Hospital and nursing-home staff push supply trolleys, wheelchairs and beds over long distances, and strain their backs on ramps. They need a ride-on electric tug: one person sits on it, hitches a trolley and drives through corridors, doors and lifts. The buyer is a hospital-equipment integrator that fits each cart to one site's trolleys and trains the porters.

The cart works indoors on vinyl and tile and is wiped down daily with disinfectant. It must stop and hold when the rider lets go, gets off or loses power. Staff must be able to push it away when it is dead, and to change its energy store without tools. It should suit riders from 1.50 to 1.85 m tall.

The maker is a small vehicle builder. Sheet-metal, machining, casting, moulding, forming, printing, woodworking, upholstery and electronics suppliers are within reach.

| Item | Target or limit |
|---|---|
| Volume | 20 a year |
| Rider; towed load on its own wheels | 100 kg; 200 kg |
| Speed; running time towing on the level | 4.5 km/h; 2 h |
| Dry ramps | 5% fully loaded; 1:12 with rider alone |
| Stop from full speed, loaded, 5% down, dry | 1.5 m |
| Door sills | 15 mm |
| Length in a lift, without trolley | 1,600 mm |
| Width, whatever is turned | 850 mm |
| Mass | 90 kg |
| Trolley's cross tube | 32 mm, 60 to 180 mm above the floor |
| Trolley's angle to the cart in bends | 40° each way |
| Pull on hand control; at hitch | 400 N each |
| Push on backrest | 500 N |
| Step on a foot support | 1,000 N, no overturning |
| Cost to make; all tooling | 7,000 euro; 15,000 euro |

**Design reasoning**

**What the ramp asks**

I allow 80 kg for the cart, so 380 kg rolls. With 2% rolling resistance, a 5% ramp takes 380 × 9.81 × 0.07 = 260 N. On a 200 mm wheel that is 26 N m. The rider alone on 1:12 needs about 180 N. The 400 N pull on the hand control turns out to size the steering column.

**1. One wheel drives, brakes and steers**

Two driven rear wheels would stand under the rider and grip better. They would also need a second gearmotor, brake and power stage, which would strain the cost aim. I use one steered drive wheel at the front and accept that its grip sets the limits.

The motor is a bought 500 W, 3,600 rpm unit on a 30:1 gearbox. It turns the wheel at 120 rpm, which is 4.5 km/h. It gives 25 N m continuously, and about 32 N m from rest by estimate. The full ramp therefore runs 1 N m over the continuous rating, and the controller must watch the winding's temperature.

**2. Weight over the tyre**

I estimate 600 N on the tyre while climbing, so the ramp needs a friction of 260 / 600 = 0.43. Two steel blocks of 15.7 kg together stand ahead of the wheel and supply about 180 N of that load. Without them the lighter cart would still need 250 / 420 = 0.60, which is all that a dry floor gives.

**3. Four castors that don't lift the drive wheel**

A plain three-wheeler loses on mounting. At the footrests, its tipping line runs only about 130 mm from the middle, and a foot lands at 200 mm. So two front castors stand 320 mm apart, and the rear pair 580 mm apart.

Rigid front castors would lift the drive tyre at a ramp's crest. With the castors trailing, the crest of a 5% ramp asks for 0.05 × 286 × 727 / 1,013 = 10.3 mm of travel, and a 1:12 crest, by the same sum, for 17 mm. Each front castor therefore hangs on a sprung aluminium arm with about 12 mm. A 15 mm sill or a sharp 1:12 crest still lifts the tyre, and with it the only brake, so the arms need at least 18 mm; the cart can then heel about 8 × 18 / 12 = 12°. For that an arm has to swing about 12° too, which moves the top of its leg 72 × sin 12° = 15 mm toward a bracket only 14 mm away, so leg, spring and the covers' clearance have to be worked out anew. The rear castors have plungers that lock them straight, because a tail on free castors drifts.

**4. A narrow body to sit astride**

The frame is welded from 50.8 × 25.4 × 3 mm tube and laser-cut plate. The seat is cantilevered from two rear posts. A box under the whole seat would be stiffer but would block the rider's calves. With 1,000 N on the seat's front edge, 390 mm ahead of the posts' middle, they see about 42 MPa.

- The backrest strap is 63.5 × 9.5 mm S355. A push of 500 N, 310 mm up, gives about 190 MPa at its first bolt hole.
- A 1,000 N step on a footrest bends its tube to about 45 MPa at the root.
- The rear castors hang on one 44.5 × 15.9 mm flat bar, which sees about 65 MPa in normal running.

**5. A fork with one leg**

The gearbox bolts to the outside of an 8 mm S355 leg, and the wheel runs inside it under the steering axis. The wheel comes off after one nut. Under 850 N of combined load and braking, the gearbox's two shaft bearings carry about 2.0 and 1.1 kN.

The steering shaft turns in two 6006 bearings, 104 mm apart. With the tiller set forward, the rear bar is 959 mm above the floor. A 400 N pull there puts 2.7 kN on the upper bearing and about 150 MPa in the shaft's grooved section.

Steering is by hand, 90° each way. A stop arm meets rubber buffers, then steel pins.

**6. A tiller that fits short and tall riders**

The tiller tilts to 0, 17.5 or 35°, which moves the rear bar 260 mm fore and aft. The worst pull gives 400 × 0.483 = 193 N m about the tilt axis. A clamped cap should hold 70 N m of it, and an M8 lock screw the rest. Friction alone would depend too much on screw tightness.

**7. Stopping, and moving a dead cart**

A spring-applied brake of 2 N m on the motor's tail gives 60 N m at the wheel, or 600 N at the tread. That exceeds the tyre's grip. It closes when power fails.

A lever on the gearbox frees the wheel for pushing, but frees it from the brake too. A microswitch then keeps the contactor open, so the cart can't be driven in that state. The thumb rocker returns to centre, and a seat switch commands a stop.

With a full battery, braking energy goes into a resistor on the bare top of the larger ballast block, so no separate heat sink is needed.

**8. Following the trolley**

A swivel, drawbar and jaw let the trolley turn, rise and fall. The jaw takes the 32 mm tube from about 50 to 210 mm above the floor, and a star knob clamps it. The swivel turns 60° each way, but a sensor stops the drive at about 45°. At 60° the cart's tail corner reaches about 265 mm toward the trolley, whose front stays at least 300 mm from the pin. Out of use, the drawbar locks upright.

**9. Energy and leads**

A bought 25.2 V, 14 Ah bicycle pack holds 353 Wh. Level towing takes 75 N × 1.25 m/s = 93 W at the tyre, and an estimated 170 W from the pack. That gives 2.1 h. The pack lifts out when its key lock is drawn.

Motor and sensor leads cross the steering joint in a slack loop between a clip on the fork and one under the battery shelf. The console cable runs inside the left tiller tube and the hollow shaft, and parts at a plug so that the tiller lifts off.

**10. Covers for twenty carts a year**

Injection moulds for this many covers would use up the tooling money. The four large cowl and pedestal halves are vacuum-formed in 3 mm ABS, with 3° draft. The smaller shells with bosses and ribs are printed in PA12 and need no tool.

**Making**

- Frame: saw, laser-cut and bend, weld in a jig, bore the bearing seats after welding, powder coat.
- Shaft and fork: turn and mill; laser-cut and bend; weld together, then zinc plate.
- Tiller: bend the tubes, turn the axle, mill the plate, weld and paint.
- Yoke, front arms, hitch swivel and jaw: mill from aluminium.
- Seat: rout the plywood, mould the foam, stretch the covers over it.
- Buy: gearmotor, wheel, brake, sensors, bearings, castors, battery, lock, freewheel label, switches and electrical parts other than the two circuit boards.

**Assembly and service**

1. Bolt the ballast into the frame and press in the steering bearings with their spacer.
2. Build the drive unit on the bench and raise its shaft through the bearings.
3. Add stop arm, nut, angle sensor and yoke.
4. Fit front arms, hitch, dock and electrics.
5. Fit backrest, seat, spine cover, pedestal halves, hood and ring.
6. Fit castors, rear covers and footrests.
7. Pass the console plug down the shaft, clamp the tiller and fit the dome.
8. Slide on the cowl halves and front covers, stick on the freewheel label, then insert the battery.

For service, the front covers and then the cowl halves come off with hood and tiller in place.

**Check against the brief**

The model that follows still lacks the longer castor travel, the arm locks, the stronger front castors and the sealed seat covers called for here, and can't be released without them.

| Target | Verdict |
|---|---|
| 20 a year | Met by processes with little tooling |
| Rider 100 kg, towed 200 kg | Seat posts met: 42 MPa in S235; rear castors met: (180 × 9.81 − 600) / 2 = 583 N each, rated 80 kg; the rest of the seat and the towing to be tested |
| 4.5 km/h | Met at rated motor speed |
| 2 h | 2.1 h estimated; to be tested, with little left for ageing: 2 h take 340 of 353 Wh, so a larger pack or a spare has to be agreed with the buyer |
| 5% ramp, dry | Peak torque and grip suffice; heating to be tested |
| 1:12, rider alone | Torque met: 18 of 25 N m; grip needs 180 / 0.6 = 300 N on the tyre, about half its load; missed at a sharp crest, which needs 18 mm of castor travel |
| Stop in 1.5 m | About 1.2 m at friction 0.6, rolling resistance ignored, which leaves 0.3 / 1.25 = 0.24 s for controller and brake to act; to be tested |
| 15 mm sills | Toe guards clear them; missed at the front castors, whose 12 mm of travel is too short; crossing under load to be tested |
| Length 1,600 mm | Met: 1,440 mm, drawbar raised; just under 1,500 mm if its jaw leans back |
| Width 850 mm | Met: 680 mm straight, about 750 mm with the tiller at full lock and the opposite rear castor turned outward |
| Mass 90 kg | Met by estimate: 70 to 80 kg; to be weighed |
| Cross tube, 60 to 180 mm | Met: about 50 to 210 mm |
| Bends, 40° | Swivel met, with 60°; the drive's cut-out near 45° to be tested, as at 40° the swivel covers only about half the sensor's face; if the drive stops too soon, the swivel's cam must be wider |
| 400 N on hand control | Shaft met: about 150 MPa in S355; lock screw sees about 300 MPa shear, to be tested |
| 400 N at hitch | To be tested |
| 500 N on backrest | Strap met: about 190 MPa in S355; the seat plate at its bolts to be tested |
| 1,000 N step | No overturning by estimate: 200 mm out, the step tips with 1,000 × 0.013 = 13 N m against about 120 N m of the cart's weight; a step on the outer edge of the heeled cart has to be worked out. The front castor takes 1,000 × 577 / 727 = 790 N, over its 60 kg rating, so a stronger one is needed; the cart can heel up to 8°, and about 12° with 18 mm of castor travel |
| Riders 1.50 to 1.85 m | To be tested; the tilt is set with tools, under the dome, so one setting must suit all who share a cart, or the lock must work by hand |
| Stop and hold; push when dead; tool-free battery | Provided, but stop and hold missed where a sill or sharp crest lifts the tyre; holding to be tested |
| Disinfectant | To be tested on ABS and paint; the seat's knit covers would soak it up and must become a coated, sealed fabric |
| Cost and tooling | Not costed, which must be done before release; single drive, bought units, formed and printed covers serve them |

The trade-offs follow from the single driven tyre. A wet 5% ramp can't be climbed fully loaded, and stopping on one takes near 3 m, even with rolling resistance counted. The controller therefore holds the cart to 3 km/h downhill, by a tilt sensor on the drive board, which cuts this to 3 × (3 / 4.5)² = 1.3 m. Slightly less grip lengthens it a lot, so it has to be tested wet. Stepping up while pulling sideways on the handlebar can heel the cart until a front arm meets its stop. Once the cart has stopped and the seat is empty, locks must hold both arms where they stand, so that the tyre keeps its load, and free them before the cart moves again; their strength has to be worked out. In freewheel, someone must hold the cart on a slope. A label on the cowl, above the lever's window, tells staff to set the lever upright before they let go, so that the brake holds; its hold with a loaded trolley has to be tested.

design.py (build123d, millimetres) builds the pieces and their assembly, and ends with product, the parts list, where each made piece names the folder of its shop programs. Part 1 of 5:

FILE: design.py
"""Ride-on hospital assist cart: one steered drive wheel, four castors on outriggers, a seat on a C-shaped pedestal.

x points forward, y to the rider's left, z up; the origin lies on the floor under the steering axis.
Outlines are lists of corners (u, v, radius), counter-clockwise.
"""
import math
from functools import cache

from build123d import *


STEER = 20
STEER_LOCK = 90  # steering each way from straight ahead
TILT = 35  # the tiller is set forward to suit the rider, locked at none, half or all of this, and clamped

# Stock
PLATE, THICK, HEAVY, BAR = 4.76, 6.35, 7.94, 9.53  # steel plate
TUBE_H, TUBE_W, TUBE_T, TUBE_R = 50.8, 25.4, 3, 4.5  # frame tube
ROUND = 12.7  # steel rod
CLEAR = {3: 3.4, 4: 4.5, 5: 5.5, 6: 6.6, 8: 9}  # clearance holes
PITCH = {3: 0.5, 4: 0.7, 5: 0.8, 6: 1, 8: 1.25, 12: 1.75, 16: 2}  # ISO 261 coarse
WALL, DRAFT = 3, 3  # covers

# Cowl: two formed halves
COWL_BOTTOM, COWL_TOP, COWL_REAR = 66, 351, -296
COWL = [(-52, 40, 0), (226, 40, 0), (208, 308, 50), (35, COWL_TOP, 600), (COWL_REAR, COWL_TOP, 30), (COWL_REAR, 160, 40)]
COWL_SIDES = {-320: [(139.5, 192), (128.8, 220)], 240: [(131, 185), (130.4, 190)]}  # x: lower and upper edge of the crease (y, z)
COWL_SHOULDER, COWL_EDGE = (120, 380), 12
COWL_OPENINGS = [  # x0, z0, x1, z1, half width
    (-310, 50, -60, 186, 104),  # underside: rails and front outriggers
    (-246, 335, -124, 365, 50),  # battery
    (-68, 84, 240, 365, 69),  # under the hood
]
COWL_TABS, COWL_TAB_Y, COWL_STUD_AT = (215, 305), 83, (190, 114)  # screws in the rear wall (z) and in the side (x, z)
SEAM, TRIM_R = 0.5, 10  # half the gap between left and right halves; corners of routed openings
COWL_WINDOW = (-60, 84, 30, 146)  # in the left half, for a hand on the freewheel lever
FREEWHEEL_LABEL, FREEWHEEL_LABEL_AT = (22, 80, 0.3), (-15, 162)  # height, length, thickness; its middle (x, z), above that window

# Hood: z, rear x, front x, half width
HOOD = [(95, -90, 249, 131), (195, -90, 247, 126), (299, -90, 236, 113), (350, -88, 226, 104), (450, -79, 199, 88)]
HOOD_TOP, HOOD_NOSE, HOOD_EDGE, HOOD_BEVEL, HOOD_HOLE = 443, 8, 8, 16, 96
HOOD_POSTS = [(-57, -23), (-57, 23)]
HOOD_FEET = [(233, -40), (233, 40)]
RING_D, RING_Z, RING_H = 150, 444.5, 9.5
DOME_R, DOME_W, DOME_EDGE, DOME_WALL = 36, 64, 9, 2.5

# Pedestal: two formed halves
PEDESTAL_BOTTOM, PEDESTAL_TOP, PEDESTAL_Y = 40, 486, 110
PEDESTAL = [(-1095, 15, 0), (-620, 15, 0), (-620, 171, 36), (-884, 159, 42), (-903, 270, 400), (-886, 370, 24), (-652, 381, 40), (-640, 515, 0), (-1007, 515, 0), (-1120, 255, 450)]
PEDESTAL_BEVEL, PEDESTAL_EDGE, PEDESTAL_SOFT = 19, 25, 8
PEDESTAL_SILL = [(-1135, 10, 0), (-600, 10, 0), (-600, 66, 0), (-958, PEDESTAL_BOTTOM + 1, 0), (-958, 147, TRIM_R), (-1012, 147, TRIM_R), (-1012, 132, 0), (-1135, 132, 0)]  # cut away below
PEDESTAL_OPENINGS = [(-650, 50, -600, 138, 68), (-1045, 471, -1000, 500, 35)]  # spine, backrest post
SEAT_CORNER_STUD = (-682, 445)
PEDESTAL_STUDS = [(-937, 138), (-937, 465), SEAT_CORNER_STUD, (-690, 92)]
SPINE = (-634, -300, 66, 135)  # cover: rear x, front x, half width, top
SPINE_SCREWS, SPINE_RIBS, SPINE_LEAD_Y = (-595, -325), range(-612, -300, 48), 27

# Seat
SEAT = [(-1024, -182, 75), (-548, -196, 42), (-548, -106, 24), (-930, -106, 45), (-930, 106, 45), (-548, 106, 24), (-548, 196, 42), (-1024, 182, 75)]
SEAT_INSERT = [(-929, -105, 44), (-546, -105, 24), (-546, 105, 24), (-929, 105, 44)]
SEAT_X, SEAT_WAIST, SEAT_TOP, INSERT_TOP, SEAT_RAKE = -780, 520, 566, 558, 4.5
CLOTH = 1  # stretch knit over the foam
BOARD_T, SEAT_BOARD = 12, [(-1016, -174, 67), (-562, -187, 32), (-562, 187, 32), (-1016, 174, 67)]
SEAT_BOLTS = [(x, y) for x in (-890, -700) for y in (-78, 78)]
BACK = [(0, -88, 560), (178, -42, 45), (209, 50, 34), (0, 72, 1200), (-209, 50, 34), (-178, -42, 45)]  # y, z about its middle
BACK_AT, BACK_LEAN, BACK_CURVE, BACK_FLOOR, BACK_PAD = (-1113, 790), 8.5, 600, 9, 34
BACK_POST_W, BACK_POST_R, BACK_POST_X, BACK_POST_TOP, BACK_POST_CORNER = 63.5, 16, -880, 30, 8
BACK_BOLTS, BACK_SCREWS = (-960, -900), [(y, z) for y in (-18, 18) for z in (-35, 15)]

# Footrests
FOOTREST = [(-530, 68, 12), (-356, 68, 14), (-334, 150, 70), (-376, 218, 70), (-524, 254, 18)]
FOOTREST_T, MAT_T, MAT_RIM, MAT_SUNK = 22, 3, 5, 2
FOOT_X, FOOT_ARM_END, FOOT_BOLTS, FOOT_ACCESS = -436, 200, (100, 180), 15
FOOT_POCKETS, FOOT_POCKET_DEPTH, FOOT_POCKET_R = [(-518, 80, -470, 226), (-402, 80, -362, 186)], 14, 11
PEG_Y, PEG_D, PEG_TIP, PEG_L = 218, 28, 20, 34

# Castors: wheel, tread, height, trail, head, its hexagon, room between the legs, stem, guard's reach ahead, grooves in the tread
REAR_CASTOR = dict(d=100, w=32, h=128, trail=28, head=50, flats=41, hub=36, stem=15, guard=40, grooves=(-8, -3, 3, 8))
FRONT_CASTOR = dict(d=75, w=25, h=92, trail=28, head=44, flats=36, hub=29, stem=12, guard=32, grooves=())
REAR_X, REAR_Y, FRONT_X, FRONT_Y = -985, 290, -258, 160
CASTOR_SHEET, CASTOR_CUP, CASTOR_AXLE, CASTOR_STEM, CASTOR_RIM = 2.5, 5, 8, 12, 0.7
GUARD_NOSE, GUARD_HEEL, GUARD_RIB = 25, 18, 4  # a toe guard clears a sill of 15; width of its ribs
LOCK_CUP_D, LOCK_DROP = 62, 15  # direction lock of the rear castors
REAR_COVER = [(-1022, 60, 0), (-898, 60, 0), (-886, 336, 40), (-1043, 336, 40)]
REAR_COVER_Z, REAR_COVER_SEAM, REAR_COVER_SCREWS = (121, 130, 157), 298, [(-977, 125), (-977, 195)]  # rim, shoulder, crown
REAR_COVER_RIBS, REAR_COVER_RIB = (150, 228, 306), 4
FRONT_COVER = [(-330, 60, 0), (-190, 60, 0), (-184, 186, 38), (-320, 204, 18)]
FRONT_COVER_Z, FRONT_COVER_SCREWS = (91, 101, 116), [(-16, 126), (16, 126)]
FRONT_COVER_RIBS, FRONT_COVER_RIB, FRONT_COVER_ROOM = (110, 142, 158, 175), 4, 4.5  # room under the cowl
BUMPER = (70, 7, 3)

# Tiller, in the steered frame
AXLE_Z, AXLE_D, AXLE_BOSS, AXLE_END, AXLE_BORE, AXLE_SEAT = 476, 25.4, 31, 74, 12, 8
TILLER_D, TILLER_T, TILLER_Y = 25.4, 2, 55
TILLER_LOW, TILLER_HIGH, TILLER_KNEE, TILLER_R = 27, 45, 214, 200  # lean of both straights, axle to knee, knee radius
CONSOLE_REACH = 197  # knee to the panel's face
BAR_D, BAR_T, BAR_R, GRIP_D, BAR_U, BAR_W, BAR_Y, BAR_GAP = 22.225, 2, 34, 30, 13, -37, 156, 12
BAR_HUMP, BAR_REAR = (-8, 38), (-66, 90)  # u, w from the panel's origin
CONSOLE = [(-19, -77, 16), (27, -77, 22), (53, -48, 60), (102, -30, 80), (145, -27, 0), (145, 0, 0), (6, 0, 4), (-19, -40, 30)]  # u, w
CONSOLE_BELLY, BELLY_Y = [(6, -76, 0), (45, -71, 20), (100, -23, 0), (6, -23, 0)], 73
CONSOLE_Y, CONSOLE_WALL, CONSOLE_RECESS = 111, 3, 6
CONSOLE_PLAN = [(84, 90, 90), (138, 42, 40)]  # u, y of the tongue
CONSOLE_END = (16, 50)  # u where the open end meets the tongue, at the panel and at the floor
STOP_AT, KEY_AT, SPEED_AT = (46, 46), (38, 8), (40, -38)
SWITCH_FLAT = 0.8  # on each switch's thread and in its hole, so that it can't turn
LEVER_W, LEVER_PIVOT, LEVER_SWING, LEVER_SCREW, LEVER_PORT = 20, -32, 15, 15.5, 6  # thumb rocker between the rider's hands
GRIP_SEAM = 0.25  # how far along the bar's rear slope two lengths of sleeve meet
CONSOLE_SCREWS = [(38, -84), (38, 84), (114, -36), (114, 36)]

# Battery
BATTERY_X, BATTERY_Z, BATTERY, BATTERY_LID = -193, 250, (86, 72, 222), 26
BATTERY_CHANNEL = (3, 17.5)  # down the pack's front, over a rib of the dock, so that it goes in one way only: depth, half width
CELL_D, CELL_PITCH, CELL_FLOOR = 18.4, 19, 16
CELLS_TOP = CELL_FLOOR + CELL_D + 6 * CELL_PITCH
CONTACT_BLADES = (-13, -5, 3, 13)
LOCK_CASE, LOCK_Z, LOCK_THROW, LOCK_BOLT = (-151, -114, 17, 26), 416, 6, 14  # rear, front, half width, height
DOCK_POSTS_TOP = 385

# Frame
RAIL_Y, RAIL_Z, RAIL_FRONT = 48, 66, -128  # middle, underside, front end
RAIL_IN, RAIL_OUT, RAIL_MID, RAIL_TOP = RAIL_Y - TUBE_W / 2, RAIL_Y + TUBE_W / 2, RAIL_Z + TUBE_H / 2, RAIL_Z + TUBE_H
RAIL_TIES = (-925, FOOT_X, -160)
REAR_BAR = (44.45, 15.875, 628)  # flat bar: wide, thick, long
REAR_BAR_TOP = REAR_CASTOR["h"] + REAR_BAR[1]
RAIL_REAR = REAR_X + REAR_BAR[0] / 2
BEAM_TOP, BEAM_FRONT = 485, -672
POST_LENGTH, POST_VENT = BEAM_TOP - TUBE_H - RAIL_TOP, 4
SEAT_Z = BEAM_TOP + PLATE  # underside of the seat board
SEAT_BOTTOM = SEAT_Z + BOARD_T  # of the upholstery
SEAT_PLATE, SEAT_WINDOW = (-975, -672, 92), (-870, -720, 24)  # rear, front, half width
SEAT_SWITCH, SEAT_SWITCH_X, SEAT_LEAD_X = (120, 80, 2), -798, -845
SEAT_HOLES = [(x, y, 8) for x, y in SEAT_BOLTS] + [(x, 0, 18) for x in BACK_BOLTS] + [(SEAT_LEAD_X, 0, 12)]  # in the board
CHEEK_OUT, CHEEK_FOOT, ARCH = RAIL_OUT + PLATE, 72, (108, 295, 20)  # arch over the drive: half length, top, radius
CABLE_SLOTS, CABLE_SLOT, CABLE_Z = (-242, -166), (56, 26), 196
LEAD_HOLE = (-80, 316, 10)  # x, z, diameter: for the braking resistor's leads
TAB = (26, 96)  # width, reach from the middle
HEAD_PLATE, HEAD_LOW, HEAD_TOP = (-68, 60), 297, 337  # rear and front; underside of the lower plate, top of the upper
HEAD_D, HEAD_BORE, HEAD_Z, HEAD_LENGTH = 63.5, 47.625, 255, 117
HOOD_POST, COVER_STUD, POST_THREAD = HOOD_TOP - WALL - HEAD_TOP, PEDESTAL_Y - WALL - RAIL_OUT, 10
STOP_X, STOP_HALF, STOP_PIN_Y, STOP_PIN = -38, 60, 53, 18
BUFFER_Y, BUFFER = 35, (20, 20, 18)  # diameter, height, stud; it stands 2 proud of the stop pin
NOSE_X, NOSE_Z, NOSE_END, NOSE_TOP = 184, 88, 240.5, 285
BALLAST_W, BALLAST_H, BALLAST_BOLTS, BALLAST_THREAD = 114.3, 230, (145, 240), 22
BALLAST_BLOCK, BALLAST_PLATE = (50.8, 300), (25.4, 330)  # thickness and top: behind the nose plate, and ahead of it
DOCK_SCREWS = [(BATTERY_X + x, y) for x in (-32, 32) for y in (-25, 25)]
LOCK_SCREWS = [(-136, -11), (-136, 11)]
CLIP, FORK_CLIP_X, SHELF_CLIP = (16, 12, 1.4, 16), -50, (-137, -26)  # P-clip: bore, width, band, to its screw
SHELF, SHELF_Z, SHELF_HOLE = (-262, SHELF_CLIP[0] + CLIP[1] / 2), 232, (34, 14)  # it ends at the clip's mouth, so that the harness bends clear of its edge
LOOP = (-78, 294, -108, -22)  # slack of the harness for the steering: where it rises, its top (between the cheeks), where it falls, its lean
LOOP_SPAN = (-82, -124)  # front and rear of its top, between the lower head plate and the dock
SHELF_THREADS = DOCK_SCREWS + [(SHELF_CLIP[0], SHELF_CLIP[1] + CLIP[3])]
LUG, LUG_DROP, PLUNGER_THREAD, PLUNGER_TRAVEL = (25.4, 25), 14, 17, 5
LUG_Y = REAR_Y - LOCK_CUP_D / 2 - 18.2  # seat of the index plunger

# Hitch
HITCH_X, HITCH_SWING, HITCH_PIN = -1075, 60, 12
SWIVEL, SWIVEL_CAM, SWIVEL_ARM, SWIVEL_TOE = (38.1, 49.8), 30, 85, 26  # width and height; radius of its front end; to the drawbar's pin; past that
TONGUE = (HITCH_X - SWIVEL_ARM + 7, 19)  # tip and half width; the raised drawbar straddles it, and then can't swing
HITCH_PLATE = [(RAIL_REAR, RAIL_OUT, 0), (-1084, 72, 10), (-1108, TONGUE[1], 15), (*TONGUE, 6)]
HITCH_HEAD, HITCH_STACK = REAR_CASTOR["h"], 62.8  # under the pin's head; over both plates, 0.8 less than pin and R-clip take
HITCH_LEVELS = (HITCH_HEAD - HITCH_STACK, HITCH_HEAD - PLATE)
HITCH_GAP = HITCH_STACK - 2 * PLATE
HITCH_STOP, HITCH_STOP_ALONG, HITCH_PAD = (25.4, 12.7), 40, (25, 46, 5)  # flat bar between the plates, its middle from the pin, its rubber facing
PROXIMITY, PROXIMITY_GAP, PROXIMITY_LUG = (12, 40), 2, (30, 42)  # M12 x 1 switch that loses the swivel's cam at 45 degrees; its lug: width, from the pin
HITCH_EYE, HITCH_BORE, HITCH_WASHER = HITCH_PIN + 0.3, HITCH_PIN + 0.2, 2.5
HITCH_PIN_LENGTH, DRAWBAR_PIN_LENGTH, CLEVIS_END = 70, 60, 5.5  # ISO 2341 B; from the cross hole to the end
DRAWBAR, DRAWBAR_H, DRAWBAR_GAP = 220, 35, SWIVEL[0] + 1.7  # from pin to pin: a trolley 680 wide clears the tail through the whole swing
DRAWBAR_WEB, DRAWBAR_HEEL, DRAWBAR_PITCH = 23, 11.5, (-12, 90)  # the web ends so far from each pin and gives the stops; it stands raised
STOW_LOCK, STOW_HOLE = 19, (5.3, 6)  # index plunger: from the drawbar's pin; its hole in the swivel
JAW_TUBE, JAW_AT, JAW_PITCH = 32, (-52, -12), (-35, 10)  # a trolley's cross tube, its place from the jaw's pin; the jaw against the drawbar
JAW_W, JAW_WALL, JAW_LIP, JAW_ROOF, JAW_SHOULDER, JAW_NOSE, JAW_EAVE = 70, 10, 12, 14, -22, 19, 12
STAR_KNOB = (40, 26, 14, 13, 30)  # DIN 6336, M8: over the lobes, height, hub, hub's height, stud

# Front springing: each outrigger is a bell crank on a pivot along x
ARM_W, ARM_T, ARM_TIP, ARM_HUB, ARM_LEG = 50.8, 12.7, FRONT_Y + 20, 11, (101, 177)  # the leg's outer face and top
ARM_TOP = FRONT_CASTOR["h"] + ARM_T
PIVOT, PIVOT_D, PIVOT_LENGTH = (84, 105), 10, 60  # y, z; shoulder screw
PIVOT_BUSH = (12, 12, 18, 1)  # outside (H7 seat), length, flange, wall
FLOAT_REACH, FLOAT_LEAN, FLOAT_HOLE = 34, 4, 15  # a second screw, above the pivot, stands in a wide hole of the leg and gives both stops
FLOAT = 2 * math.degrees(math.asin((FLOAT_HOLE - PIVOT_D) / 2 / FLOAT_REACH))  # the castor rises 12 and spreads 15: the crest of a 5% slope takes 10, and the cart heels 8 degrees at most
BRACKET_HALF, BRACKET_END, BRACKET_Z, BRACKET_CORNER = ARM_W / 2 + PIVOT_BUSH[3] + 0.4, 100, (88, 178), 6  # half the room between the flanges
BRACKET_HOLES = (PIVOT_D + 0.1, 8.2)
SPRING = dict(wire=2.2, outer=17, coils=5, free=34, fitted=32)  # 29 N, 155 N at the stop: 22 and 100 N at the castor
SPRING_Z, SPRING_SEAT = 162, 19

# Steering, in the steered frame
STEER_BEARING = (30, 55, 13)  # 6006
HEAD_SEAT = STEER_BEARING[1] - 0.03  # the outer rings are pressed in
SHAFT_D, SHAFT_COLLAR, SHAFT_SPIGOT, SHAFT_SEAT, SHAFT_BORE, SHAFT_PITCH = 30, 36, 24.85, 28, 16, 1.5
SHAFT_FIT = SHAFT_D - 0.02  # slides through the inner rings, which the nut clamps against the spacer
SPACER = (38.1, 30.16, HEAD_LENGTH - 2 * STEER_BEARING[2])
HEAD_SEATS = (STEER_BEARING[2], STEER_BEARING[2] + 0.5)  # depth of the lower and the upper; the upper bearing stops on the spacer
HEAD_END, TAB_WASHER = HEAD_Z + HEAD_LENGTH, 1.25
STOP_ARM_Z, STOP_ARM_REACH, STOP_ARM_RING = HEAD_END + 1, 58, 50
SHOULDER_Z, SENSOR_H, SHAFT_TOP = 390, 14, 452
STOP_HIGH, STOP_LEVEL, SENSOR_THREAD = SHOULDER_Z - HEAD_TOP, STOP_ARM_Z + HEAVY / 2 - HEAD_TOP, 7  # on the stop plate
GROOVE_W, GROOVE_R = 6.35, 10.5  # front and rear, for the tabs of stop arm and angle sensor
YOKE_KEY, YOKE_KEY_Z = (8, 7, 32, 4), 428  # DIN 6885 A: width, height, length, depth in the shaft
CABLE_WINDOW = (226, 250, 12)  # from z, to z, width: at the front, and the console plug passes it
CONSOLE_PLUG, CONSOLE_PLUG_AT = (9.6, 26, 34, 6), (-8, -42)  # IEC 61076-2-104, M8: diameter, plug, socket, thread; where they meet on the fork's crown
SOCKET_CLIP, SOCKET_CLIP_X = (CONSOLE_PLUG[0], 12, 1.4, 13), -26
YOKE_X, YOKE_Y, YOKE_LEDGE, YOKE_Z, YOKE_SLIT = 29, 26, 36, SHOULDER_Z + SENSOR_H, 2
YOKE_BORE, YOKE_KEYWAY = SHAFT_SEAT + 0.02, SHAFT_SEAT / 2 + 3.3
PINCH_SCREWS = [(25, 414), (25, 434)]
CAP_SCREWS = [(x, y) for x in (-21.5, 21.5) for y in (-11, 11)]
CAP_GAP, CAP_SEAT, CAP_TOP, CAP_BEVEL, CAP_COUNTERBORE, CAP_THREAD = 0.5, 12, 22, 9, 11, 15
TILT_PIN, TILT_PIN_Y, TILT_PIN_OUT, TILT_SLOT = (10, 30), -13, 21, 12
TILT_PIN_HOLE = 9.97  # reamed; the pin is pressed in
TILT_LOCK, TILT_LOCK_HOLE, TILT_LOCK_LIFT = (8, 16), 8.1, 7  # screw in the cap, its hole in the axle, and how far it is backed out to free the tilt
TILT_LANES = {0: 0, 10: TILT / 2, 20: TILT}  # y of a thread in the cap: the tilt at which the axle's hole lies under it
AXLE_PORT, AXLE_PORT_Y, AXLE_BORE_DEPTH, AXLE_SOCKET = 16, 4, 75, TILLER_D + 0.2
DOME_SCREW, DOME_THREAD = (22, -14), 7  # x, z on each flank

# Drive, in the steered frame
WHEEL_D, WHEEL_W, TREAD, TREAD_EDGE = 200, 60, 15, 8
WHEEL_Z, HUB_D = WHEEL_D / 2, WHEEL_D - 2 * TREAD
HUB_RIM, HUB_WEB, HUB_BORE, HUB_HOLES = 8, (-10, 20), 20, (6, 25, 50)  # lightening holes: count, size, radius
WHEEL_KEY, HUB_KEYWAY = (6, 6, 25, 3.5), HUB_BORE / 2 + 2.8
FORK_Y, FORK_R, CROWN_Z = 33, 12, 212
FORK_OUT, CROWN_TOP = FORK_Y + HEAVY, CROWN_Z + HEAVY
FORK_LEG, FORK_NECK, FORK_CROWN = (46, 56, 160), -66, (-14, -48, -20)  # half width, foot, shoulder; rear edge; where the right edge turns in, its y there and at the front
GEARBOX, GEAR_RATIO, GEAR_PILOT, GEAR_BOLTS = (-44, 44, 99, 56, 145), 30, 50, [(x, WHEEL_Z + z) for x in (-28, 28) for z in (-28, 28)]
FORK_BORES = (GEAR_PILOT + 0.3, 25)
MOTOR_AT, MOTOR_D, MOTOR_Z, MOTOR_L = (16, 77.5), 72, 145, 100  # its x is the hypoid's offset
STACK, ROTOR_D, AIR_GAP = (20, 74), 40, 0.6  # laminations and magnets, from the motor's foot
CROWN_WHEEL, PINION, GEAR_ROOM = (48, 72), (14, 118, 133), 75  # over the teeth, inside and outside; diameter, from z, to z
OUTPUT_BEARING, COVER_BEARING, PINION_BEARING = (20, 47, 14), (15, 32, 9), (10, 19, 7)  # 6204, 6002, 63800
OUTPUT_BEARING_Y, COVER_BEARING_Y = 45, 86
BRAKE_D, BRAKE_L, BRAKE_PCD = 76, 32, 66
FREEWHEEL, FREEWHEEL_W = (38, 11, 90), 10  # lever on the gearbox: reach, height, swing

# Freewheel switch, size V3
MICROSWITCH_L = 27.8  # body length
MICROSWITCH_H = 15.9  # body height
MICROSWITCH_T = 10.3  # body thickness
MICROSWITCH_HOLE = 3.1  # mounting holes
MICROSWITCH_HX = 22.2  # holes' distance along the body
MICROSWITCH_HY = 10.3  # holes' distance across the body
MICROSWITCH_PLUNGER = 6.3  # plunger's place along the body, from its middle
MICROSWITCH_FREE = 10.75  # plunger's top above the body's middle, free
MICROSWITCH_TAB = 4.8  # width of the push-on terminals
MICROSWITCH_TAB_T = 0.5  # terminals' thickness
MICROSWITCH_TAB_L = 8  # terminals' length
MICROSWITCH_HOLES = [(s * MICROSWITCH_HX / 2, -s * MICROSWITCH_HY / 2) for s in (-1, 1)]
MICROSWITCH_Z, MICROSWITCH_PRESSED = 122.5, 1.9  # 0.7 past its switching point

# Console inside
TILLER_PLATE = (-15, 27, 96, 4)  # u from, u to, half length, corner
BAR_GROOVE = (15.4, 3)
TILLER_PLATE_W = BAR_W - BAR_D / 2 + BAR_GROOVE[1]  # its upper face
TILLER_PORT = (-4.5, 9)  # u, diameter
SHELL_SCREWS = [(-2, -33), (-2, 33)]
STOP_PAD = (20, 20, 64, 74, 2)  # thickens the panel where the stop button is struck: u, y, u, y, height
HORN_AT, HORN_HOLES = (88, 30), (6, 2.5, 4.5)  # count, size, radius
GAUGE_U, GAUGE_LAMPS, LIGHT_PIPE = 100, (-20, -10, 0, 10, 20), (3, 12)
CONSOLE_BOARD, CONSOLE_BOARD_U, CONSOLE_BOARD_DROP = (42, 88), 86, 14
CONSOLE_BOARD_HOLES = [(u, y) for u in (-16, 16) for y in (-39, 39)]

# Electrics on the cheeks
LAMINATE = 1.6
DRIVE_BOARD, DRIVE_BOARD_AT, DRIVE_BOARD_LIFT = (168, 104), (-194, 276), 8
DRIVE_BOARD_HOLES = [(u, v) for u in (-79, 79) for v in (-47, 47)]
SPREADER, SPREADER_AT, SPREADER_SINK = (68, 76), (-38, 6), 9.2  # from the board's middle
SPREADER_SCREWS = (-28, 28)  # the contactor takes the same holes in the left cheek
THERMAL_PAD = (68, 42, 2)
FUSE_AT, FUSE_SCREWS = (-166, 276), (-29, 29)
CONTROL_FUSE_AT, CONTROL_FUSE_SCREWS = (-198, 282), (-24, 24)
RESISTOR, RESISTOR_Y, RESISTOR_SCREWS, RESISTOR_TERMINALS = (38, 25.4, 2, 12), 9, (-15, 15), (-6.5, 6.5)  # SOT-227, on the ballast block: length, width, base, height
THERMOSTAT_CAP = 17  # cap's brim
THERMOSTAT_CAP_H = 4.5  # top of the cap's collar
THERMOSTAT_BODY = 15  # body diameter
THERMOSTAT_BODY_H = 11  # top of the body
THERMOSTAT_TOP = 20  # top of the tabs
THERMOSTAT_TAB = 6.3  # tab width
THERMOSTAT_TAB_T = 0.8  # tab thickness
THERMOSTAT_PITCH = 24  # between the screws
THERMOSTAT_HOLE = 3.4  # screw hole
THERMOSTAT_LONG = 32  # length over the bracket
THERMOSTAT_Y, THERMOSTAT_EAR, THERMOSTAT_SCREWS, THERMOSTAT_TABS = -17, 0.7, (-THERMOSTAT_PITCH / 2, THERMOSTAT_PITCH / 2), (-6, 6)  # beside the resistor
SINK_THREADS, SINK_THREAD = [(x, RESISTOR_Y, 4) for x in RESISTOR_SCREWS] + [(x, THERMOSTAT_Y, 3) for x in THERMOSTAT_SCREWS], 8
POWER_PINS = {"B+": -68, "B-": -58.48, "U": -47.5, "V": -37.98, "W": -28.46}  # terminals on the drive board's lower edge
LOWER_PLUGS = {"console": 16, "hall": 37, "encoder": 51, "brake": 62}
FRONT_PLUGS = {"freewheel": -34, "contactor": -21, "angle": -10, "seat": -1, "hitch": 10, "resistor": 38}
CONSOLE_PLUGS = {"stop": 27, "key": 16.5, "lever": 7, "console": -9, "speed": -29}  # on the console board's rear edge

# Standard parts
CAP_HEAD = {3: (5.5, 2.5), 4: (7, 3), 5: (8.5, 4), 6: (10, 5), 8: (13, 6)}  # ISO 4762: head, socket
BUTTON_HEAD = {4: (7.6, 2.2, 2.5), 5: (9.5, 2.75, 3), 8: (14, 4.4, 5)}  # ISO 7380: head, height, socket
PAN_HEAD = {2.9: (5.5, 2.4), 3.5: (6.6, 2.9)}
LOCK_NUT = {8: (13, 6.8, 9.2), 16: (24, 14.8, 19.6)}  # ISO 7040: across flats, hexagon, height


# ---------------------------------------------------------------- sketch helpers

DOWN, UP = (Align.CENTER, Align.CENTER, Align.MAX), (Align.CENTER, Align.CENTER, Align.MIN)
SIDE = Plane.XZ  # u = x, v = z; it looks along -y
CUT, KEEP = Mode.SUBTRACT, Mode.INTERSECT
SIDES = (1, -1)  # left, right


def sin(a):
    return math.sin(math.radians(a))


def cos(a):
    return math.cos(math.radians(a))


def tan(a):
    return math.tan(math.radians(a))


def around(corners):
    """Each corner with its radius and the unit vectors toward the one before and the one after."""
    spots = [Vector(c[0], c[1]) for c in corners]
    return [(p, c[2] if len(c) > 2 else 0, (spots[k - 1] - p).normalized(), (spots[(k + 1) % len(spots)] - p).normalized()) for k, (p, c) in enumerate(zip(spots, corners))]


def inset(corners, by):
    """The outline moved inward by a distance, its radii kept concentric."""
    out = []
    for p, r, a, b in around(corners):
        convex = 1 if b.cross(a).Z > 0 else -1
        q = p + (a + b).normalized() * (convex * by / sin(a.get_angle(b) / 2))
        out.append((q.X, q.Y, max(r - convex * by, 2) if r else 0))
    return out


def outline(corners, plane=Plane.XY):
    """A sketch of straights and tangent arcs."""
    turns = []
    for p, r, a, b in around(corners):
        half = a.get_angle(b) / 2
        turns.append((p + a * (r / tan(half)), p + (a + b).normalized() * (r / sin(half) - r), p + b * (r / tan(half)), r))
    with BuildSketch(plane) as sketch:
        with BuildLine():
            for (start, middle, end, r), following in zip(turns, turns[1:] + turns[:1]):
                if r:
                    ThreePointArc(start, middle, end)
                Line(end, following[0])
        make_face()
    return sketch.sketch


def rectangle(u0, v0, u1, v1, r=0):
    return [(u0, v0, r), (u1, v0, r), (u1, v1, r), (u0, v1, r)]


def both_sides(half):
    """A whole outline from the corners of its left half, listed front to rear."""
    return [(u, -v, r) for u, v, r in half[::-1] if v] + half


def level(z):
    return Plane.XY.offset(z)


def side(y):
    return SIDE.offset(-y)


def block(x0, x1, y0, y1, z0, z1, r=0, mode=Mode.ADD):
    """Adds or cuts a box, its upright edges rounded by r."""
    extrude(outline(rectangle(x0, min(y0, y1), x1, max(y0, y1), r), level(z0)), amount=z1 - z0, dir=(0, 0, 1), mode=mode)


def rod(d, start, way, length, mode=Mode.ADD):
    """Adds a round boss from start along way."""
    with Locations(Plane(origin=start, z_dir=way).location):
        Cylinder(d / 2, length, align=UP, mode=mode)


def bore(d, start, way, length, point=False):
    """Cuts a hole from start along way; point: it ends in a drill's cone."""
    rod(d, start, way, length, CUT)
    if point:
        with Locations(Plane(origin=Vector(start) + Vector(way).normalized() * length, z_dir=way).location):
            Cone(d / 2, 0, d / 2 / tan(59), align=UP, mode=CUT)


def tapped(d, start, way, depth):
    """Cuts a blind tapped hole: the thread at its major diameter, the drill three pitches deeper."""
    bore(d, start, way, depth)
    bore(d - PITCH[d], start, way, depth + 3 * PITCH[d], point=True)


def across(corners, y0, y1, mode=Mode.ADD):
    """Adds or cuts a side outline (x, z) between two y."""
    extrude(outline(corners, side(y0)), amount=y1 - y0, dir=(0, 1, 0), mode=mode)


def turned(profile, mode=Mode.ADD):
    """Adds a (radius, z) outline revolved about z."""
    revolve(outline(profile, SIDE), axis=Axis.Z, mode=mode)


def right(left):
    """The right-hand piece of a pair."""
    with BuildPart() as piece:
        add(mirror(left, about=Plane.XZ, mode=Mode.PRIVATE))
    return piece.part


def drafted(corners, y0, y1):
    """A side outline that holds at y = 0 and draws in by DRAFT toward +y."""
    with BuildPart() as prism:
        loft([outline(inset(corners, y * tan(DRAFT)), side(y)) for y in (y0, y1)], ruled=True)
    return prism.part


def crowned(corners, z0, z1, draw, rake=0, pivot=0):
    """Sections that round an outline over from z0 to z1, drawing in by draw; the last slopes down toward +x by rake."""
    return [outline(inset(corners, draw * (0.06 * sin(a) + 0.94 * (1 - cos(a)))), Plane(Pos(pivot, 0, z0 + (z1 - z0) * sin(a)) * Rot(0, rake * sin(a), 0) * Pos(-pivot, 0, 0))) for a in (0, 20, 40, 58, 74, 86)]


# ---------------------------------------------------------------- skin


@cache
def cowl_form(wall=0):
    """The left half of the cowl as a solid; with wall, the tool that it is formed over."""
    with BuildPart() as form:
        loft([outline(inset([(-30, 0, 0), (low[0], 0, 0), (*low, 25), (*high, 25), (*COWL_SHOULDER, 0), (-30, COWL_SHOULDER[1], 0)], wall), Plane.YZ.offset(x)) for x, (low, high) in COWL_SIDES.items()], ruled=True)
        add(drafted(inset(COWL, wall), -10, 150), mode=KEEP)
        rim = [e for e in form.edges() if e.bounding_box().min.Y > 100 and e.center().Z > 50 and e.bounding_box().size.X < 400]
        fillet(rim, COWL_EDGE - wall)
    return form.part


def cowl_seats():
    """Where the cowl's inside rests on its two tabs and on its stud: a point and the wall's outward normal."""
    tabs = [(Vector(COWL_REAR + WALL + COWL_TAB_Y * tan(DRAFT), COWL_TAB_Y, z), Vector(-cos(DRAFT), sin(DRAFT), 0)) for z in COWL_TABS]
    (x0, ((y0, _), _)), (x1, ((y1, _), _)) = COWL_SIDES.items()
    (x, z), slope = COWL_STUD_AT, (y1 - y0) / (x1 - x0)
    return tabs + [(Vector(x, y0 + slope * (x - x0) - WALL, z), Vector(-slope, 1, 0).normalized())]


def cowl_stud_length():
    """From the cheek to the cowl; the stud stands square to the cowl's side."""
    seat, normal = cowl_seats()[-1]
    return round(seat.Y - CHEEK_OUT - normal.X * ROUND / 2, 1)


@cache
def cowl_half():
    with BuildPart() as cowl:
        add(cowl_form())
        add(cowl_form(WALL), mode=CUT)
        block(-400, 300, SEAM, 200, COWL_BOTTOM, 400, mode=KEEP)
        for x0, z0, x1, z1, y in COWL_OPENINGS:
            across(rectangle(x0, z0, x1, z1, TRIM_R), -1, y, CUT)
        for spot, normal in cowl_seats():
            bore(CLEAR[5], spot - normal * 2, normal, 8)
    return cowl.part


def make_left_cowl():
    with BuildPart() as cowl:
        add(cowl_half())
        across(rectangle(*COWL_WINDOW, TRIM_R), 100, 200, CUT)
    return cowl.part


def make_right_cowl():
    return right(cowl_half())


@cache
def hood_form(wall=0):
    with BuildPart() as form:
        loft([outline(inset(both_sides([(front, 0, 480), (front - 8, y - HOOD_BEVEL, 16), (front - 8 - HOOD_BEVEL, y, 16), (rear, y, 55)]), wall), level(z - wall * (k == 0))) for k, (z, rear, front, y) in enumerate(HOOD)])
        across(inset([(-120, 50, 0), (270, 50, 0), (270, HOOD_TOP - 2 * HOOD_NOSE, 0), (140, HOOD_TOP, 900), (-120, HOOD_TOP, 0)], wall), -150, 150, KEEP)
        fillet([e for e in form.edges() if e.bounding_box().min.Z > HOOD_TOP - 25 and (e.bounding_box().size.Y < 150 or e.center().X > 170 or e.center().X < -60)], HOOD_EDGE - wall)
    return form.part


def make_hood():
    with BuildPart() as hood:
        add(hood_form())
        add(hood_form(WALL), mode=CUT)
        add(drafted(inset(COWL, -0.8), 0, 150), mode=CUT)
        add(right(drafted(inset(COWL, -0.8), 0, 150)), mode=CUT)
        extrude(outline([(-104, 90, 0), (104, 90, 0), (90, 106, 10), (-90, 106, 10)], Plane.YZ.offset(225)), amount=40, dir=(1, 0, 0), mode=CUT)  # toe notch
        rod(HOOD_HOLE + 5, (0, 0, HOOD_TOP - 1), (0, 0, 1), 5)  # splash collar under the ring
        bore(HOOD_HOLE, (0, 0, HOOD_TOP - 10), (0, 0, 1), 20)
        for x, y in HOOD_POSTS:  # under the ring
            bore(CLEAR[5], (x, y, HOOD_TOP + 1), (0, 0, -1), 6)
        for x, y in HOOD_FEET:  # bosses on the nose plate
            block(x - 6.5, x + 11.5, y - 7, y + 7, NOSE_Z + PLATE, NOSE_Z + PLATE + 22, 2)
            bore(6, (x, y, NOSE_Z + PLATE), (0, 0, 1), 12)
    return hood.part


def make_swivel_ring():
    with BuildPart() as ring:
        turned([(0, 0), (RING_D / 2, 0, 1), (RING_D / 2 - 1, RING_H - 3, 5), (RING_D / 2 - 30, RING_H, 60), (0, RING_H)])
        turned([(HOOD_HOLE / 2 - 2, 0), (RING_D / 2 - 6, 0), (RING_D / 2 - 6, 4.5), (HOOD_HOLE / 2 - 2, 4.5)], CUT)  # over the hood's collar
        block(-YOKE_X - 0.3, YOKE_X + 0.3, -YOKE_Y - 0.3, YOKE_Y + 0.3, -1, 20, mode=CUT)
        for s in SIDES:  # tabs that close the dome's slots under the axle
            block(-AXLE_BOSS / 2, AXLE_BOSS / 2, s * (DOME_W / 2 - DOME_WALL), s * DOME_W / 2, RING_H - 1, AXLE_Z - RING_Z - 6)
        bore(AXLE_BOSS + 1.5, (0, -50, AXLE_Z - RING_Z), (0, 1, 0), 100)
    return ring.part


def make_dome():
    """About the tilt axis."""
    foot = RING_Z + RING_H - AXLE_Z
    with BuildPart() as dome:
        for wall, mode in ((0, Mode.ADD), (DOME_WALL, CUT)):
            with BuildPart(mode=mode) as barrel:
                with BuildSketch(SIDE):
                    Circle(DOME_R - wall)
                    Rectangle(2 * (DOME_R - wall), 2 * DOME_R, align=(Align.CENTER, Align.MAX))
                extrude(amount=DOME_W / 2 - wall, both=True)
                fillet([e for e in barrel.edges() if abs(e.center().Y) > 20 and e.center().Z > -DOME_R * 1.5], DOME_EDGE - wall)
        block(-50, 50, -50, 50, foot, 50, mode=KEEP)
        x, z = DOME_SCREW
        for s in SIDES:  # pads for the screws
            block(x - 6, x + 5, s * (YOKE_Y + 0.2), s * (DOME_W / 2 - 1), foot, z + 6)
        across([(-AXLE_BOSS / 2 - 0.6, -40, 0), (AXLE_BOSS / 2 + 0.6, -40, 0), (AXLE_BOSS / 2 + 0.6, AXLE_BOSS / 2 + 0.6, AXLE_BOSS / 2 + 0.5), (-AXLE_BOSS / 2 - 0.6, AXLE_BOSS / 2 + 0.6, AXLE_BOSS / 2 + 0.5)], -50, 50, CUT)
        bore(CLEAR[4], (x, -DOME_W, z), (0, 1, 0), 2 * DOME_W)
    return dome.part


@cache
def pedestal_form(wall=0):
    """The left half of the pedestal as a solid; with wall, the tool that it is formed over."""
    profile, top = inset(PEDESTAL, wall), PEDESTAL_Y - wall
    with BuildPart() as form:
        add(drafted(profile, -10, top))
        upright = lambda e: e.bounding_box().size.Z > 1e-3
        fillet([e for e in form.edges().group_by(Axis.Y)[-1] if upright(e) and e.center().X < -1000], PEDESTAL_EDGE - wall)
        bevel = PEDESTAL_BEVEL - 0.55 * wall
        chamfer([e for e in form.edges().group_by(Axis.Y)[-1] if upright(e) and e.center().X > -950], bevel)
        fillet([e for e in form.edges() if upright(e) and e.center().X > -950 and e.bounding_box().size.Y < 0.1 and e.center().Y > 50], PEDESTAL_SOFT - wall)
    return form.part


@cache
def make_left_pedestal():
    with BuildPart() as pedestal:
        add(pedestal_form())
        add(pedestal_form(WALL), mode=CUT)
        block(-1200, -500, SEAM, 200, PEDESTAL_BOTTOM, PEDESTAL_TOP, mode=KEEP)
        across(PEDESTAL_SILL, -1, 200, CUT)
        for x0, z0, x1, z1, y in PEDESTAL_OPENINGS:
            across(rectangle(x0, z0, x1, z1, TRIM_R), -1, y, CUT)
        for x, z in PEDESTAL_STUDS:
            bore(CLEAR[5], (x, PEDESTAL_Y, z), (0, -1, 0), 5)
    return pedestal.part


def make_right_pedestal():
    return right(make_left_pedestal())


def make_spine_cover():
    x0, x1, y, top = SPINE
    with BuildPart() as cover:
        for wall, mode in ((0, Mode.ADD), (WALL, CUT)):
            extrude(outline([(-y + wall, 72 - wall, 0), (y - wall, 72 - wall, 0), (y - wall, top - wall, 14 - wall), (-y + wall, top - wall, 14 - wall)], Plane.YZ.offset(x0)), amount=x1 - x0, dir=(1, 0, 0), mode=mode)
        across(rectangle(FOOT_X - TUBE_H / 2 - 6, 50, FOOT_X + TUBE_H / 2 + 6, RAIL_TOP + 3, 4), -80, 80, CUT)
        for x in SPINE_RIBS:  # stand on the rails, so that the cover bears a foot
            extrude(outline([(-y + 2, RAIL_TOP, 0), (y - 2, RAIL_TOP, 0), (y - 2, top - 2, 12), (-y + 2, top - 2, 12)], Plane.YZ.offset(x)), amount=WALL, dir=(1, 0, 0))
            for s in SIDES:
                bore(12, (x, s * SPINE_LEAD_Y, RAIL_TOP + 1), (1, 0, 0), WALL)
        for x in SPINE_SCREWS:
            for s in SIDES:
                rod(14, (x, s * RAIL_OUT, RAIL_MID), (0, s, 0), y - RAIL_OUT - 1)
                bore(CLEAR[5], (x, s * RAIL_OUT, RAIL_MID), (0, s, 0), 10)
    return cover.part


def outrigger_lid(corners, heights, draw, wall=0):
    """A crowned lid as a solid; with wall, the room under it."""
    rim, shoulder, crown = heights
    with BuildPart() as lid:
        loft(crowned(inset(corners, wall), shoulder, crown - wall, draw - wall))
        extrude(outline(inset(corners, wall), level(shoulder)), amount=shoulder - rim + wall, dir=(0, 0, -1))
    return lid.part


@cache
def make_left_rear_cover():
    lid = (REAR_COVER, REAR_COVER_Z, 38)
    with BuildPart() as cover:
        add(outrigger_lid(*lid))
        with BuildPart(mode=CUT):  # the groove that sets off the tip
            block(-1100, -800, REAR_COVER_SEAM, REAR_COVER_SEAM + 5, REAR_COVER_Z[1] + 2, 200)
            add(outrigger_lid(*lid, 1), mode=CUT)
        add(outrigger_lid(*lid, WALL), mode=CUT)
        block(-1100, -800, 0, PEDESTAL_Y + 3.5, 100, 200, mode=CUT)
        with BuildPart():  # ribs that sit astride the outrigger and take a knock or a foot into the steel
            wide, _, long = REAR_BAR
            for y in REAR_COVER_RIBS:
                block(-1100, -800, y, y + REAR_COVER_RIB, REAR_CASTOR["h"] + 1, 200)
            block(REAR_X - REAR_COVER_RIB / 2, REAR_X + REAR_COVER_RIB / 2, REAR_COVER_RIBS[-1], 400, REAR_CASTOR["h"] + 1, 200)
            add(outrigger_lid(*lid, 1.5), mode=KEEP)
            block(REAR_X - wide / 2 - 0.3, REAR_X + wide / 2 + 0.3, 0, long / 2 + 0.3, 100, REAR_BAR_TOP, mode=CUT)
        for x, y in REAR_COVER_SCREWS:  # bosses on the outrigger
            rod(12, (x, y, REAR_BAR_TOP), (0, 0, 1), REAR_COVER_Z[2] - REAR_BAR_TOP - 1.5)
            bore(5, (x, y, REAR_BAR_TOP), (0, 0, 1), 9)
    return cover.part


def make_right_rear_cover():
    return right(make_left_rear_cover())


@cache
def front_cover_form(wall=0):
    with BuildPart() as form:
        add(outrigger_lid(FRONT_COVER, FRONT_COVER_Z, 16, wall))
        across(inset(COWL, -FRONT_COVER_ROOM - wall), 0, COWL_SIDES[-320][0][0] + 1 + wall, CUT)  # a ramp that rises clear of the cowl
    return form.part


@cache
def make_left_front_cover():
    foot, half = FRONT_CASTOR["h"] + 1, ARM_W / 2 + 0.3
    with BuildPart() as cover:
        add(front_cover_form())
        add(front_cover_form(WALL), mode=CUT)
        with BuildPart():  # ribs lie on the outrigger and along its flanks, and take a knock or a foot into it
            for y in FRONT_COVER_RIBS:
                block(-400, -100, y, y + FRONT_COVER_RIB, foot, 130)
            for x in (-half - FRONT_COVER_RIB, half - FRONT_COVER_RIB):
                block(FRONT_X + x, FRONT_X + x + 2 * FRONT_COVER_RIB, 0, 300, foot, 130)
            for x, y in FRONT_COVER_SCREWS:
                rod(11, (FRONT_X + x, y, foot), (0, 0, 1), 30)
            add(front_cover_form(1.5), mode=KEEP)
        block(-400, -100, 0, BRACKET_END + 3, 80, 130, mode=CUT)
        extrude(outline([(ARM_TIP + 0.3, 80), (ARM_TIP + 0.3, ARM_TOP), *arm_outline()[3:5], (0, ARM_LEG[1]), (0, 80)], Plane.YZ.offset(FRONT_X)), amount=half, both=True, mode=CUT)
        for x, y in FRONT_COVER_SCREWS:
            bore(5, (FRONT_X + x, y, ARM_TOP), (0, 0, 1), 8.5)
    return cover.part


def make_right_front_cover():
    return right(make_left_front_cover())


def make_bumper_strip():
    with BuildPart() as bumper:
        extrude(outline(rectangle(-BUMPER[0] / 2, -BUMPER[1] / 2, BUMPER[0] / 2, BUMPER[1] / 2, 3)), amount=BUMPER[2])
    return bumper.part


def guard_screw(c):
    """x, z of the tapped hole in each leg of a castor's fork."""
    return 9, c["d"] - c["h"] - 11


def fork_edge(c):
    """Start, direction and length of the leading edge of a fork's leg (x, z)."""
    start = Vector(-0.35 * c["head"], -CASTOR_CUP - 0.2 - CASTOR_SHEET)
    to_axle, eye = Vector(c["trail"], c["d"] / 2 - c["h"]) - start, 1.3 * CASTOR_AXLE
    return start, to_axle.normalized().rotate(Axis.Z, -math.degrees(math.asin(eye / to_axle.length))), math.sqrt(to_axle.length**2 - eye**2)


def toe_guard(c):
    """Round the leading half of the wheel, in the castor's coordinates."""
    y, top, foot, back = c["hub"] / 2 + CASTOR_SHEET, c["d"] - c["h"] - 2, GUARD_HEEL - c["h"], c["trail"] - 9
    start, along, length = fork_edge(c)
    ahead = along.rotate(Axis.Z, -90)
    rib = [tuple(start + along * a + ahead * b)[:2] for a, b in ((0, 0.2), (0, GUARD_RIB), (length - 4, GUARD_RIB), (length - 4, 0.2))]
    with BuildPart() as guard:
        for wall, mode in ((WALL, Mode.ADD), (0, CUT)):
            nose = WALL - wall - c["guard"]
            loft([outline([(nose + lean, -y - wall, 10 + wall), (back + WALL - wall, -y - wall, 0), (back + WALL - wall, y + wall, 0), (nose + lean, y + wall, 10 + wall)], level(z)) for z, lean in ((foot, 7), (top, 0))], ruled=True, mode=mode)
        for s in SIDES:  # ribs lie against the legs, so that it can't turn about its screws
            across(rib, *sorted((s * (y - CASTOR_SHEET), s * (y + 1))))
        across([(-c["guard"] - 1, GUARD_NOSE - c["h"], 0), (back - 6, foot, 10), (back, top, 0), (-c["guard"] - 1, top, 0)], -40, 40, KEEP)
        x, z = guard_screw(c)
        bore(CLEAR[4], (x, -40, z), (0, 1, 0), 80)
    return guard.part


def make_rear_toe_guard():
    return toe_guard(REAR_CASTOR)


def make_front_toe_guard():
    return toe_guard(FRONT_CASTOR)


@cache
def cushion_half(corners, top, upper, under=0):
    """What lies above or below a cushion's waist, where its mould parts; under: so far below the cover's outside."""
    waist = inset(corners, under)
    with BuildPart() as half:
        if upper:
            loft(crowned(waist, SEAT_WAIST, top - under, 21, SEAT_RAKE, SEAT_X))
        else:
            loft([outline(inset(waist, by), level(SEAT_WAIST + share * (SEAT_BOTTOM - SEAT_WAIST))) for share, by in ((0, 0), (0.4, 1.2), (0.75, 4), (1, 8))])
    return half.part


def cushion(corners, top):
    with BuildPart() as foam:
        for upper in (True, False):
            add(cushion_half(tuple(corners), top, upper, CLOTH))
    return foam.part


def cushion_cover(corners, top):
    """Drawn over the foam; its edge is tucked in on the board."""
    with BuildPart() as cover:
        for upper in (True, False):
            with BuildPart():
                add(cushion_half(tuple(corners), top, upper))
                add(cushion_half(tuple(corners), top, upper, CLOTH), mode=CUT)
    return cover.part


def make_seat_bolster():
    """Firm foam round the rear and the sides."""
    return cushion(SEAT, SEAT_TOP)


def make_seat_cushion():
    """Soft foam that the rider sits on."""
    return cushion(SEAT_INSERT, INSERT_TOP)


def make_bolster_cover():
    return cushion_cover(SEAT, SEAT_TOP)


def make_cushion_cover():
    return cushion_cover(SEAT_INSERT, INSERT_TOP)

def back_slab(by, near, far, edge=0):
    """The backrest's outline inset by a distance, between two depths from its curved back; x points forward from the post."""
    with BuildPart() as slab:
        loft([outline(inset(BACK, by + x * tan(2)), Plane.YZ.offset(x)) for x in (-20, 110)], ruled=True)
        with BuildSketch(level(-120)):
            with Locations((BACK_CURVE, 0)):
                Circle(BACK_CURVE - near)
                Circle(BACK_CURVE - far, mode=CUT)
        extrude(amount=240, mode=KEEP)
        if edge:
            depth = far if edge > 0 else near
            fillet([e for e in slab.edges() if all(abs(math.hypot((e @ t).X - BACK_CURVE, (e @ t).Y) - BACK_CURVE + depth) < 0.1 for t in (0, 0.5, 1))], abs(edge))
    return slab.part


def make_backrest_shell():
    with BuildPart() as shell:
        add(back_slab(0, 5, 28, -10))
        add(back_slab(8, BACK_FLOOR, 60), mode=CUT)
        block(0, 8.5, -BACK_POST_W / 2 - 4, BACK_POST_W / 2 + 4, BACK_SCREWS[0][1] - 16, BACK_POST_TOP + 2)  # seat of the post
        for y, z in BACK_SCREWS:
            bore(6, (0, y, z), (1, 0, 0), 12)
    return shell.part


@cache
def make_backrest_pad():
    """Foam with its own skin."""
    return back_slab(9.5, BACK_FLOOR, BACK_FLOOR + BACK_PAD, 14)


@cache
def console_form(wall=0):
    """x runs up the panel, z toward the rider."""
    with BuildPart() as form:
        across(inset(CONSOLE, wall), -130, 130)
        with BuildPart() as belly:
            across(inset(CONSOLE_BELLY, wall), wall - BELLY_Y, BELLY_Y - wall)
            fillet([e for e in belly.edges() if abs(e.center().Y) > 50 and e.center().Z < -30 and e.center().X > 10], 10 - wall)
        reach = CONSOLE_Y + 2 * wall
        plans = [inset(both_sides([CONSOLE_PLAN[1], CONSOLE_PLAN[0], (u + (CONSOLE_Y - reach) * (CONSOLE_PLAN[0][0] - u) / (CONSOLE_Y - CONSOLE_PLAN[0][1]), reach, 0), (-40, reach, 0)]), wall) for u in CONSOLE_END]
        loft([outline(plan, level(w)) for plan, w in zip(plans, (2, -81))], ruled=True, mode=KEEP)
    return form.part


def console_half(panel):
    """The hollow console, parted under the panel and inside its rear skirt."""
    gap, slot = 0.15 if panel else -0.15, BAR_D / 2 + 0.4
    with BuildPart() as half:
        add(console_form())
        add(console_form(CONSOLE_WALL), mode=CUT)
        with BuildPart():  # end walls, set in round the handlebar
            for s in SIDES:
                block(-40, 80, s * (CONSOLE_Y - CONSOLE_RECESS - CONSOLE_WALL), s * (CONSOLE_Y - CONSOLE_RECESS), -90, 0)
            add(console_form(1.5), mode=KEEP)
            across([(-40, BAR_W - slot, 0), (BAR_U + slot, BAR_W - slot, slot - 0.1), (BAR_U + slot, BAR_W + slot, slot - 0.1), (-40, BAR_W + slot, 0)] if not panel else rectangle(BAR_U - slot, BAR_W - slot, BAR_U + slot, BAR_W + slot, slot - 0.1), -130, 130, CUT)
        for s in SIDES:  # room for the grip
            r = GRIP_D / 2 + 0.5
            across([(-6, BAR_W - r, r / 2), (BAR_U + r, BAR_W - r, r - 0.1), (BAR_U + r, BAR_W + r, r - 0.1), (-6, BAR_W + r, r / 2)], *sorted((s * (CONSOLE_Y - CONSOLE_RECESS), s * 130)), CUT)
        across([(-40, -58 + gap), (-8, -58 + gap), (16, -CONSOLE_WALL), (160, -CONSOLE_WALL), (160, 10), (-40, 10)], -130, 130, KEEP if panel else CUT)
    return half.part


def make_console_shell():
    under = TILLER_PLATE_W - BAR
    with BuildPart() as shell:
        add(console_half(False))
        with BuildPart():  # bosses for the panel and for the tiller plate
            for u, y in CONSOLE_SCREWS:
                rod(9, (u, y, -CONSOLE_WALL), (0, 0, -1), 80)
            for u, y in SHELL_SCREWS:
                rod(14, (u, y, under), (0, 0, -1), 40)
            add(console_form(1.5), mode=KEEP)
        for u, y in CONSOLE_SCREWS:
            bore(2.8, (u, y, -CONSOLE_WALL), (0, 0, -1), 13)
        for u, y in SHELL_SCREWS:
            bore(CLEAR[5], (u, y, under), (0, 0, -1), 5)
            bore(10, (u, y, under - 4), (0, 0, -1), 40)
        for s in SIDES:  # slots for the tubes
            extrude(outline([(-40, s * TILLER_Y - 13.5, 0), (13.5, s * TILLER_Y - 13.5, 13.4), (13.5, s * TILLER_Y + 13.5, 13.4), (-40, s * TILLER_Y + 13.5, 0)], level(-90)), amount=38, dir=(0, 0, 1), mode=CUT)
    return shell.part
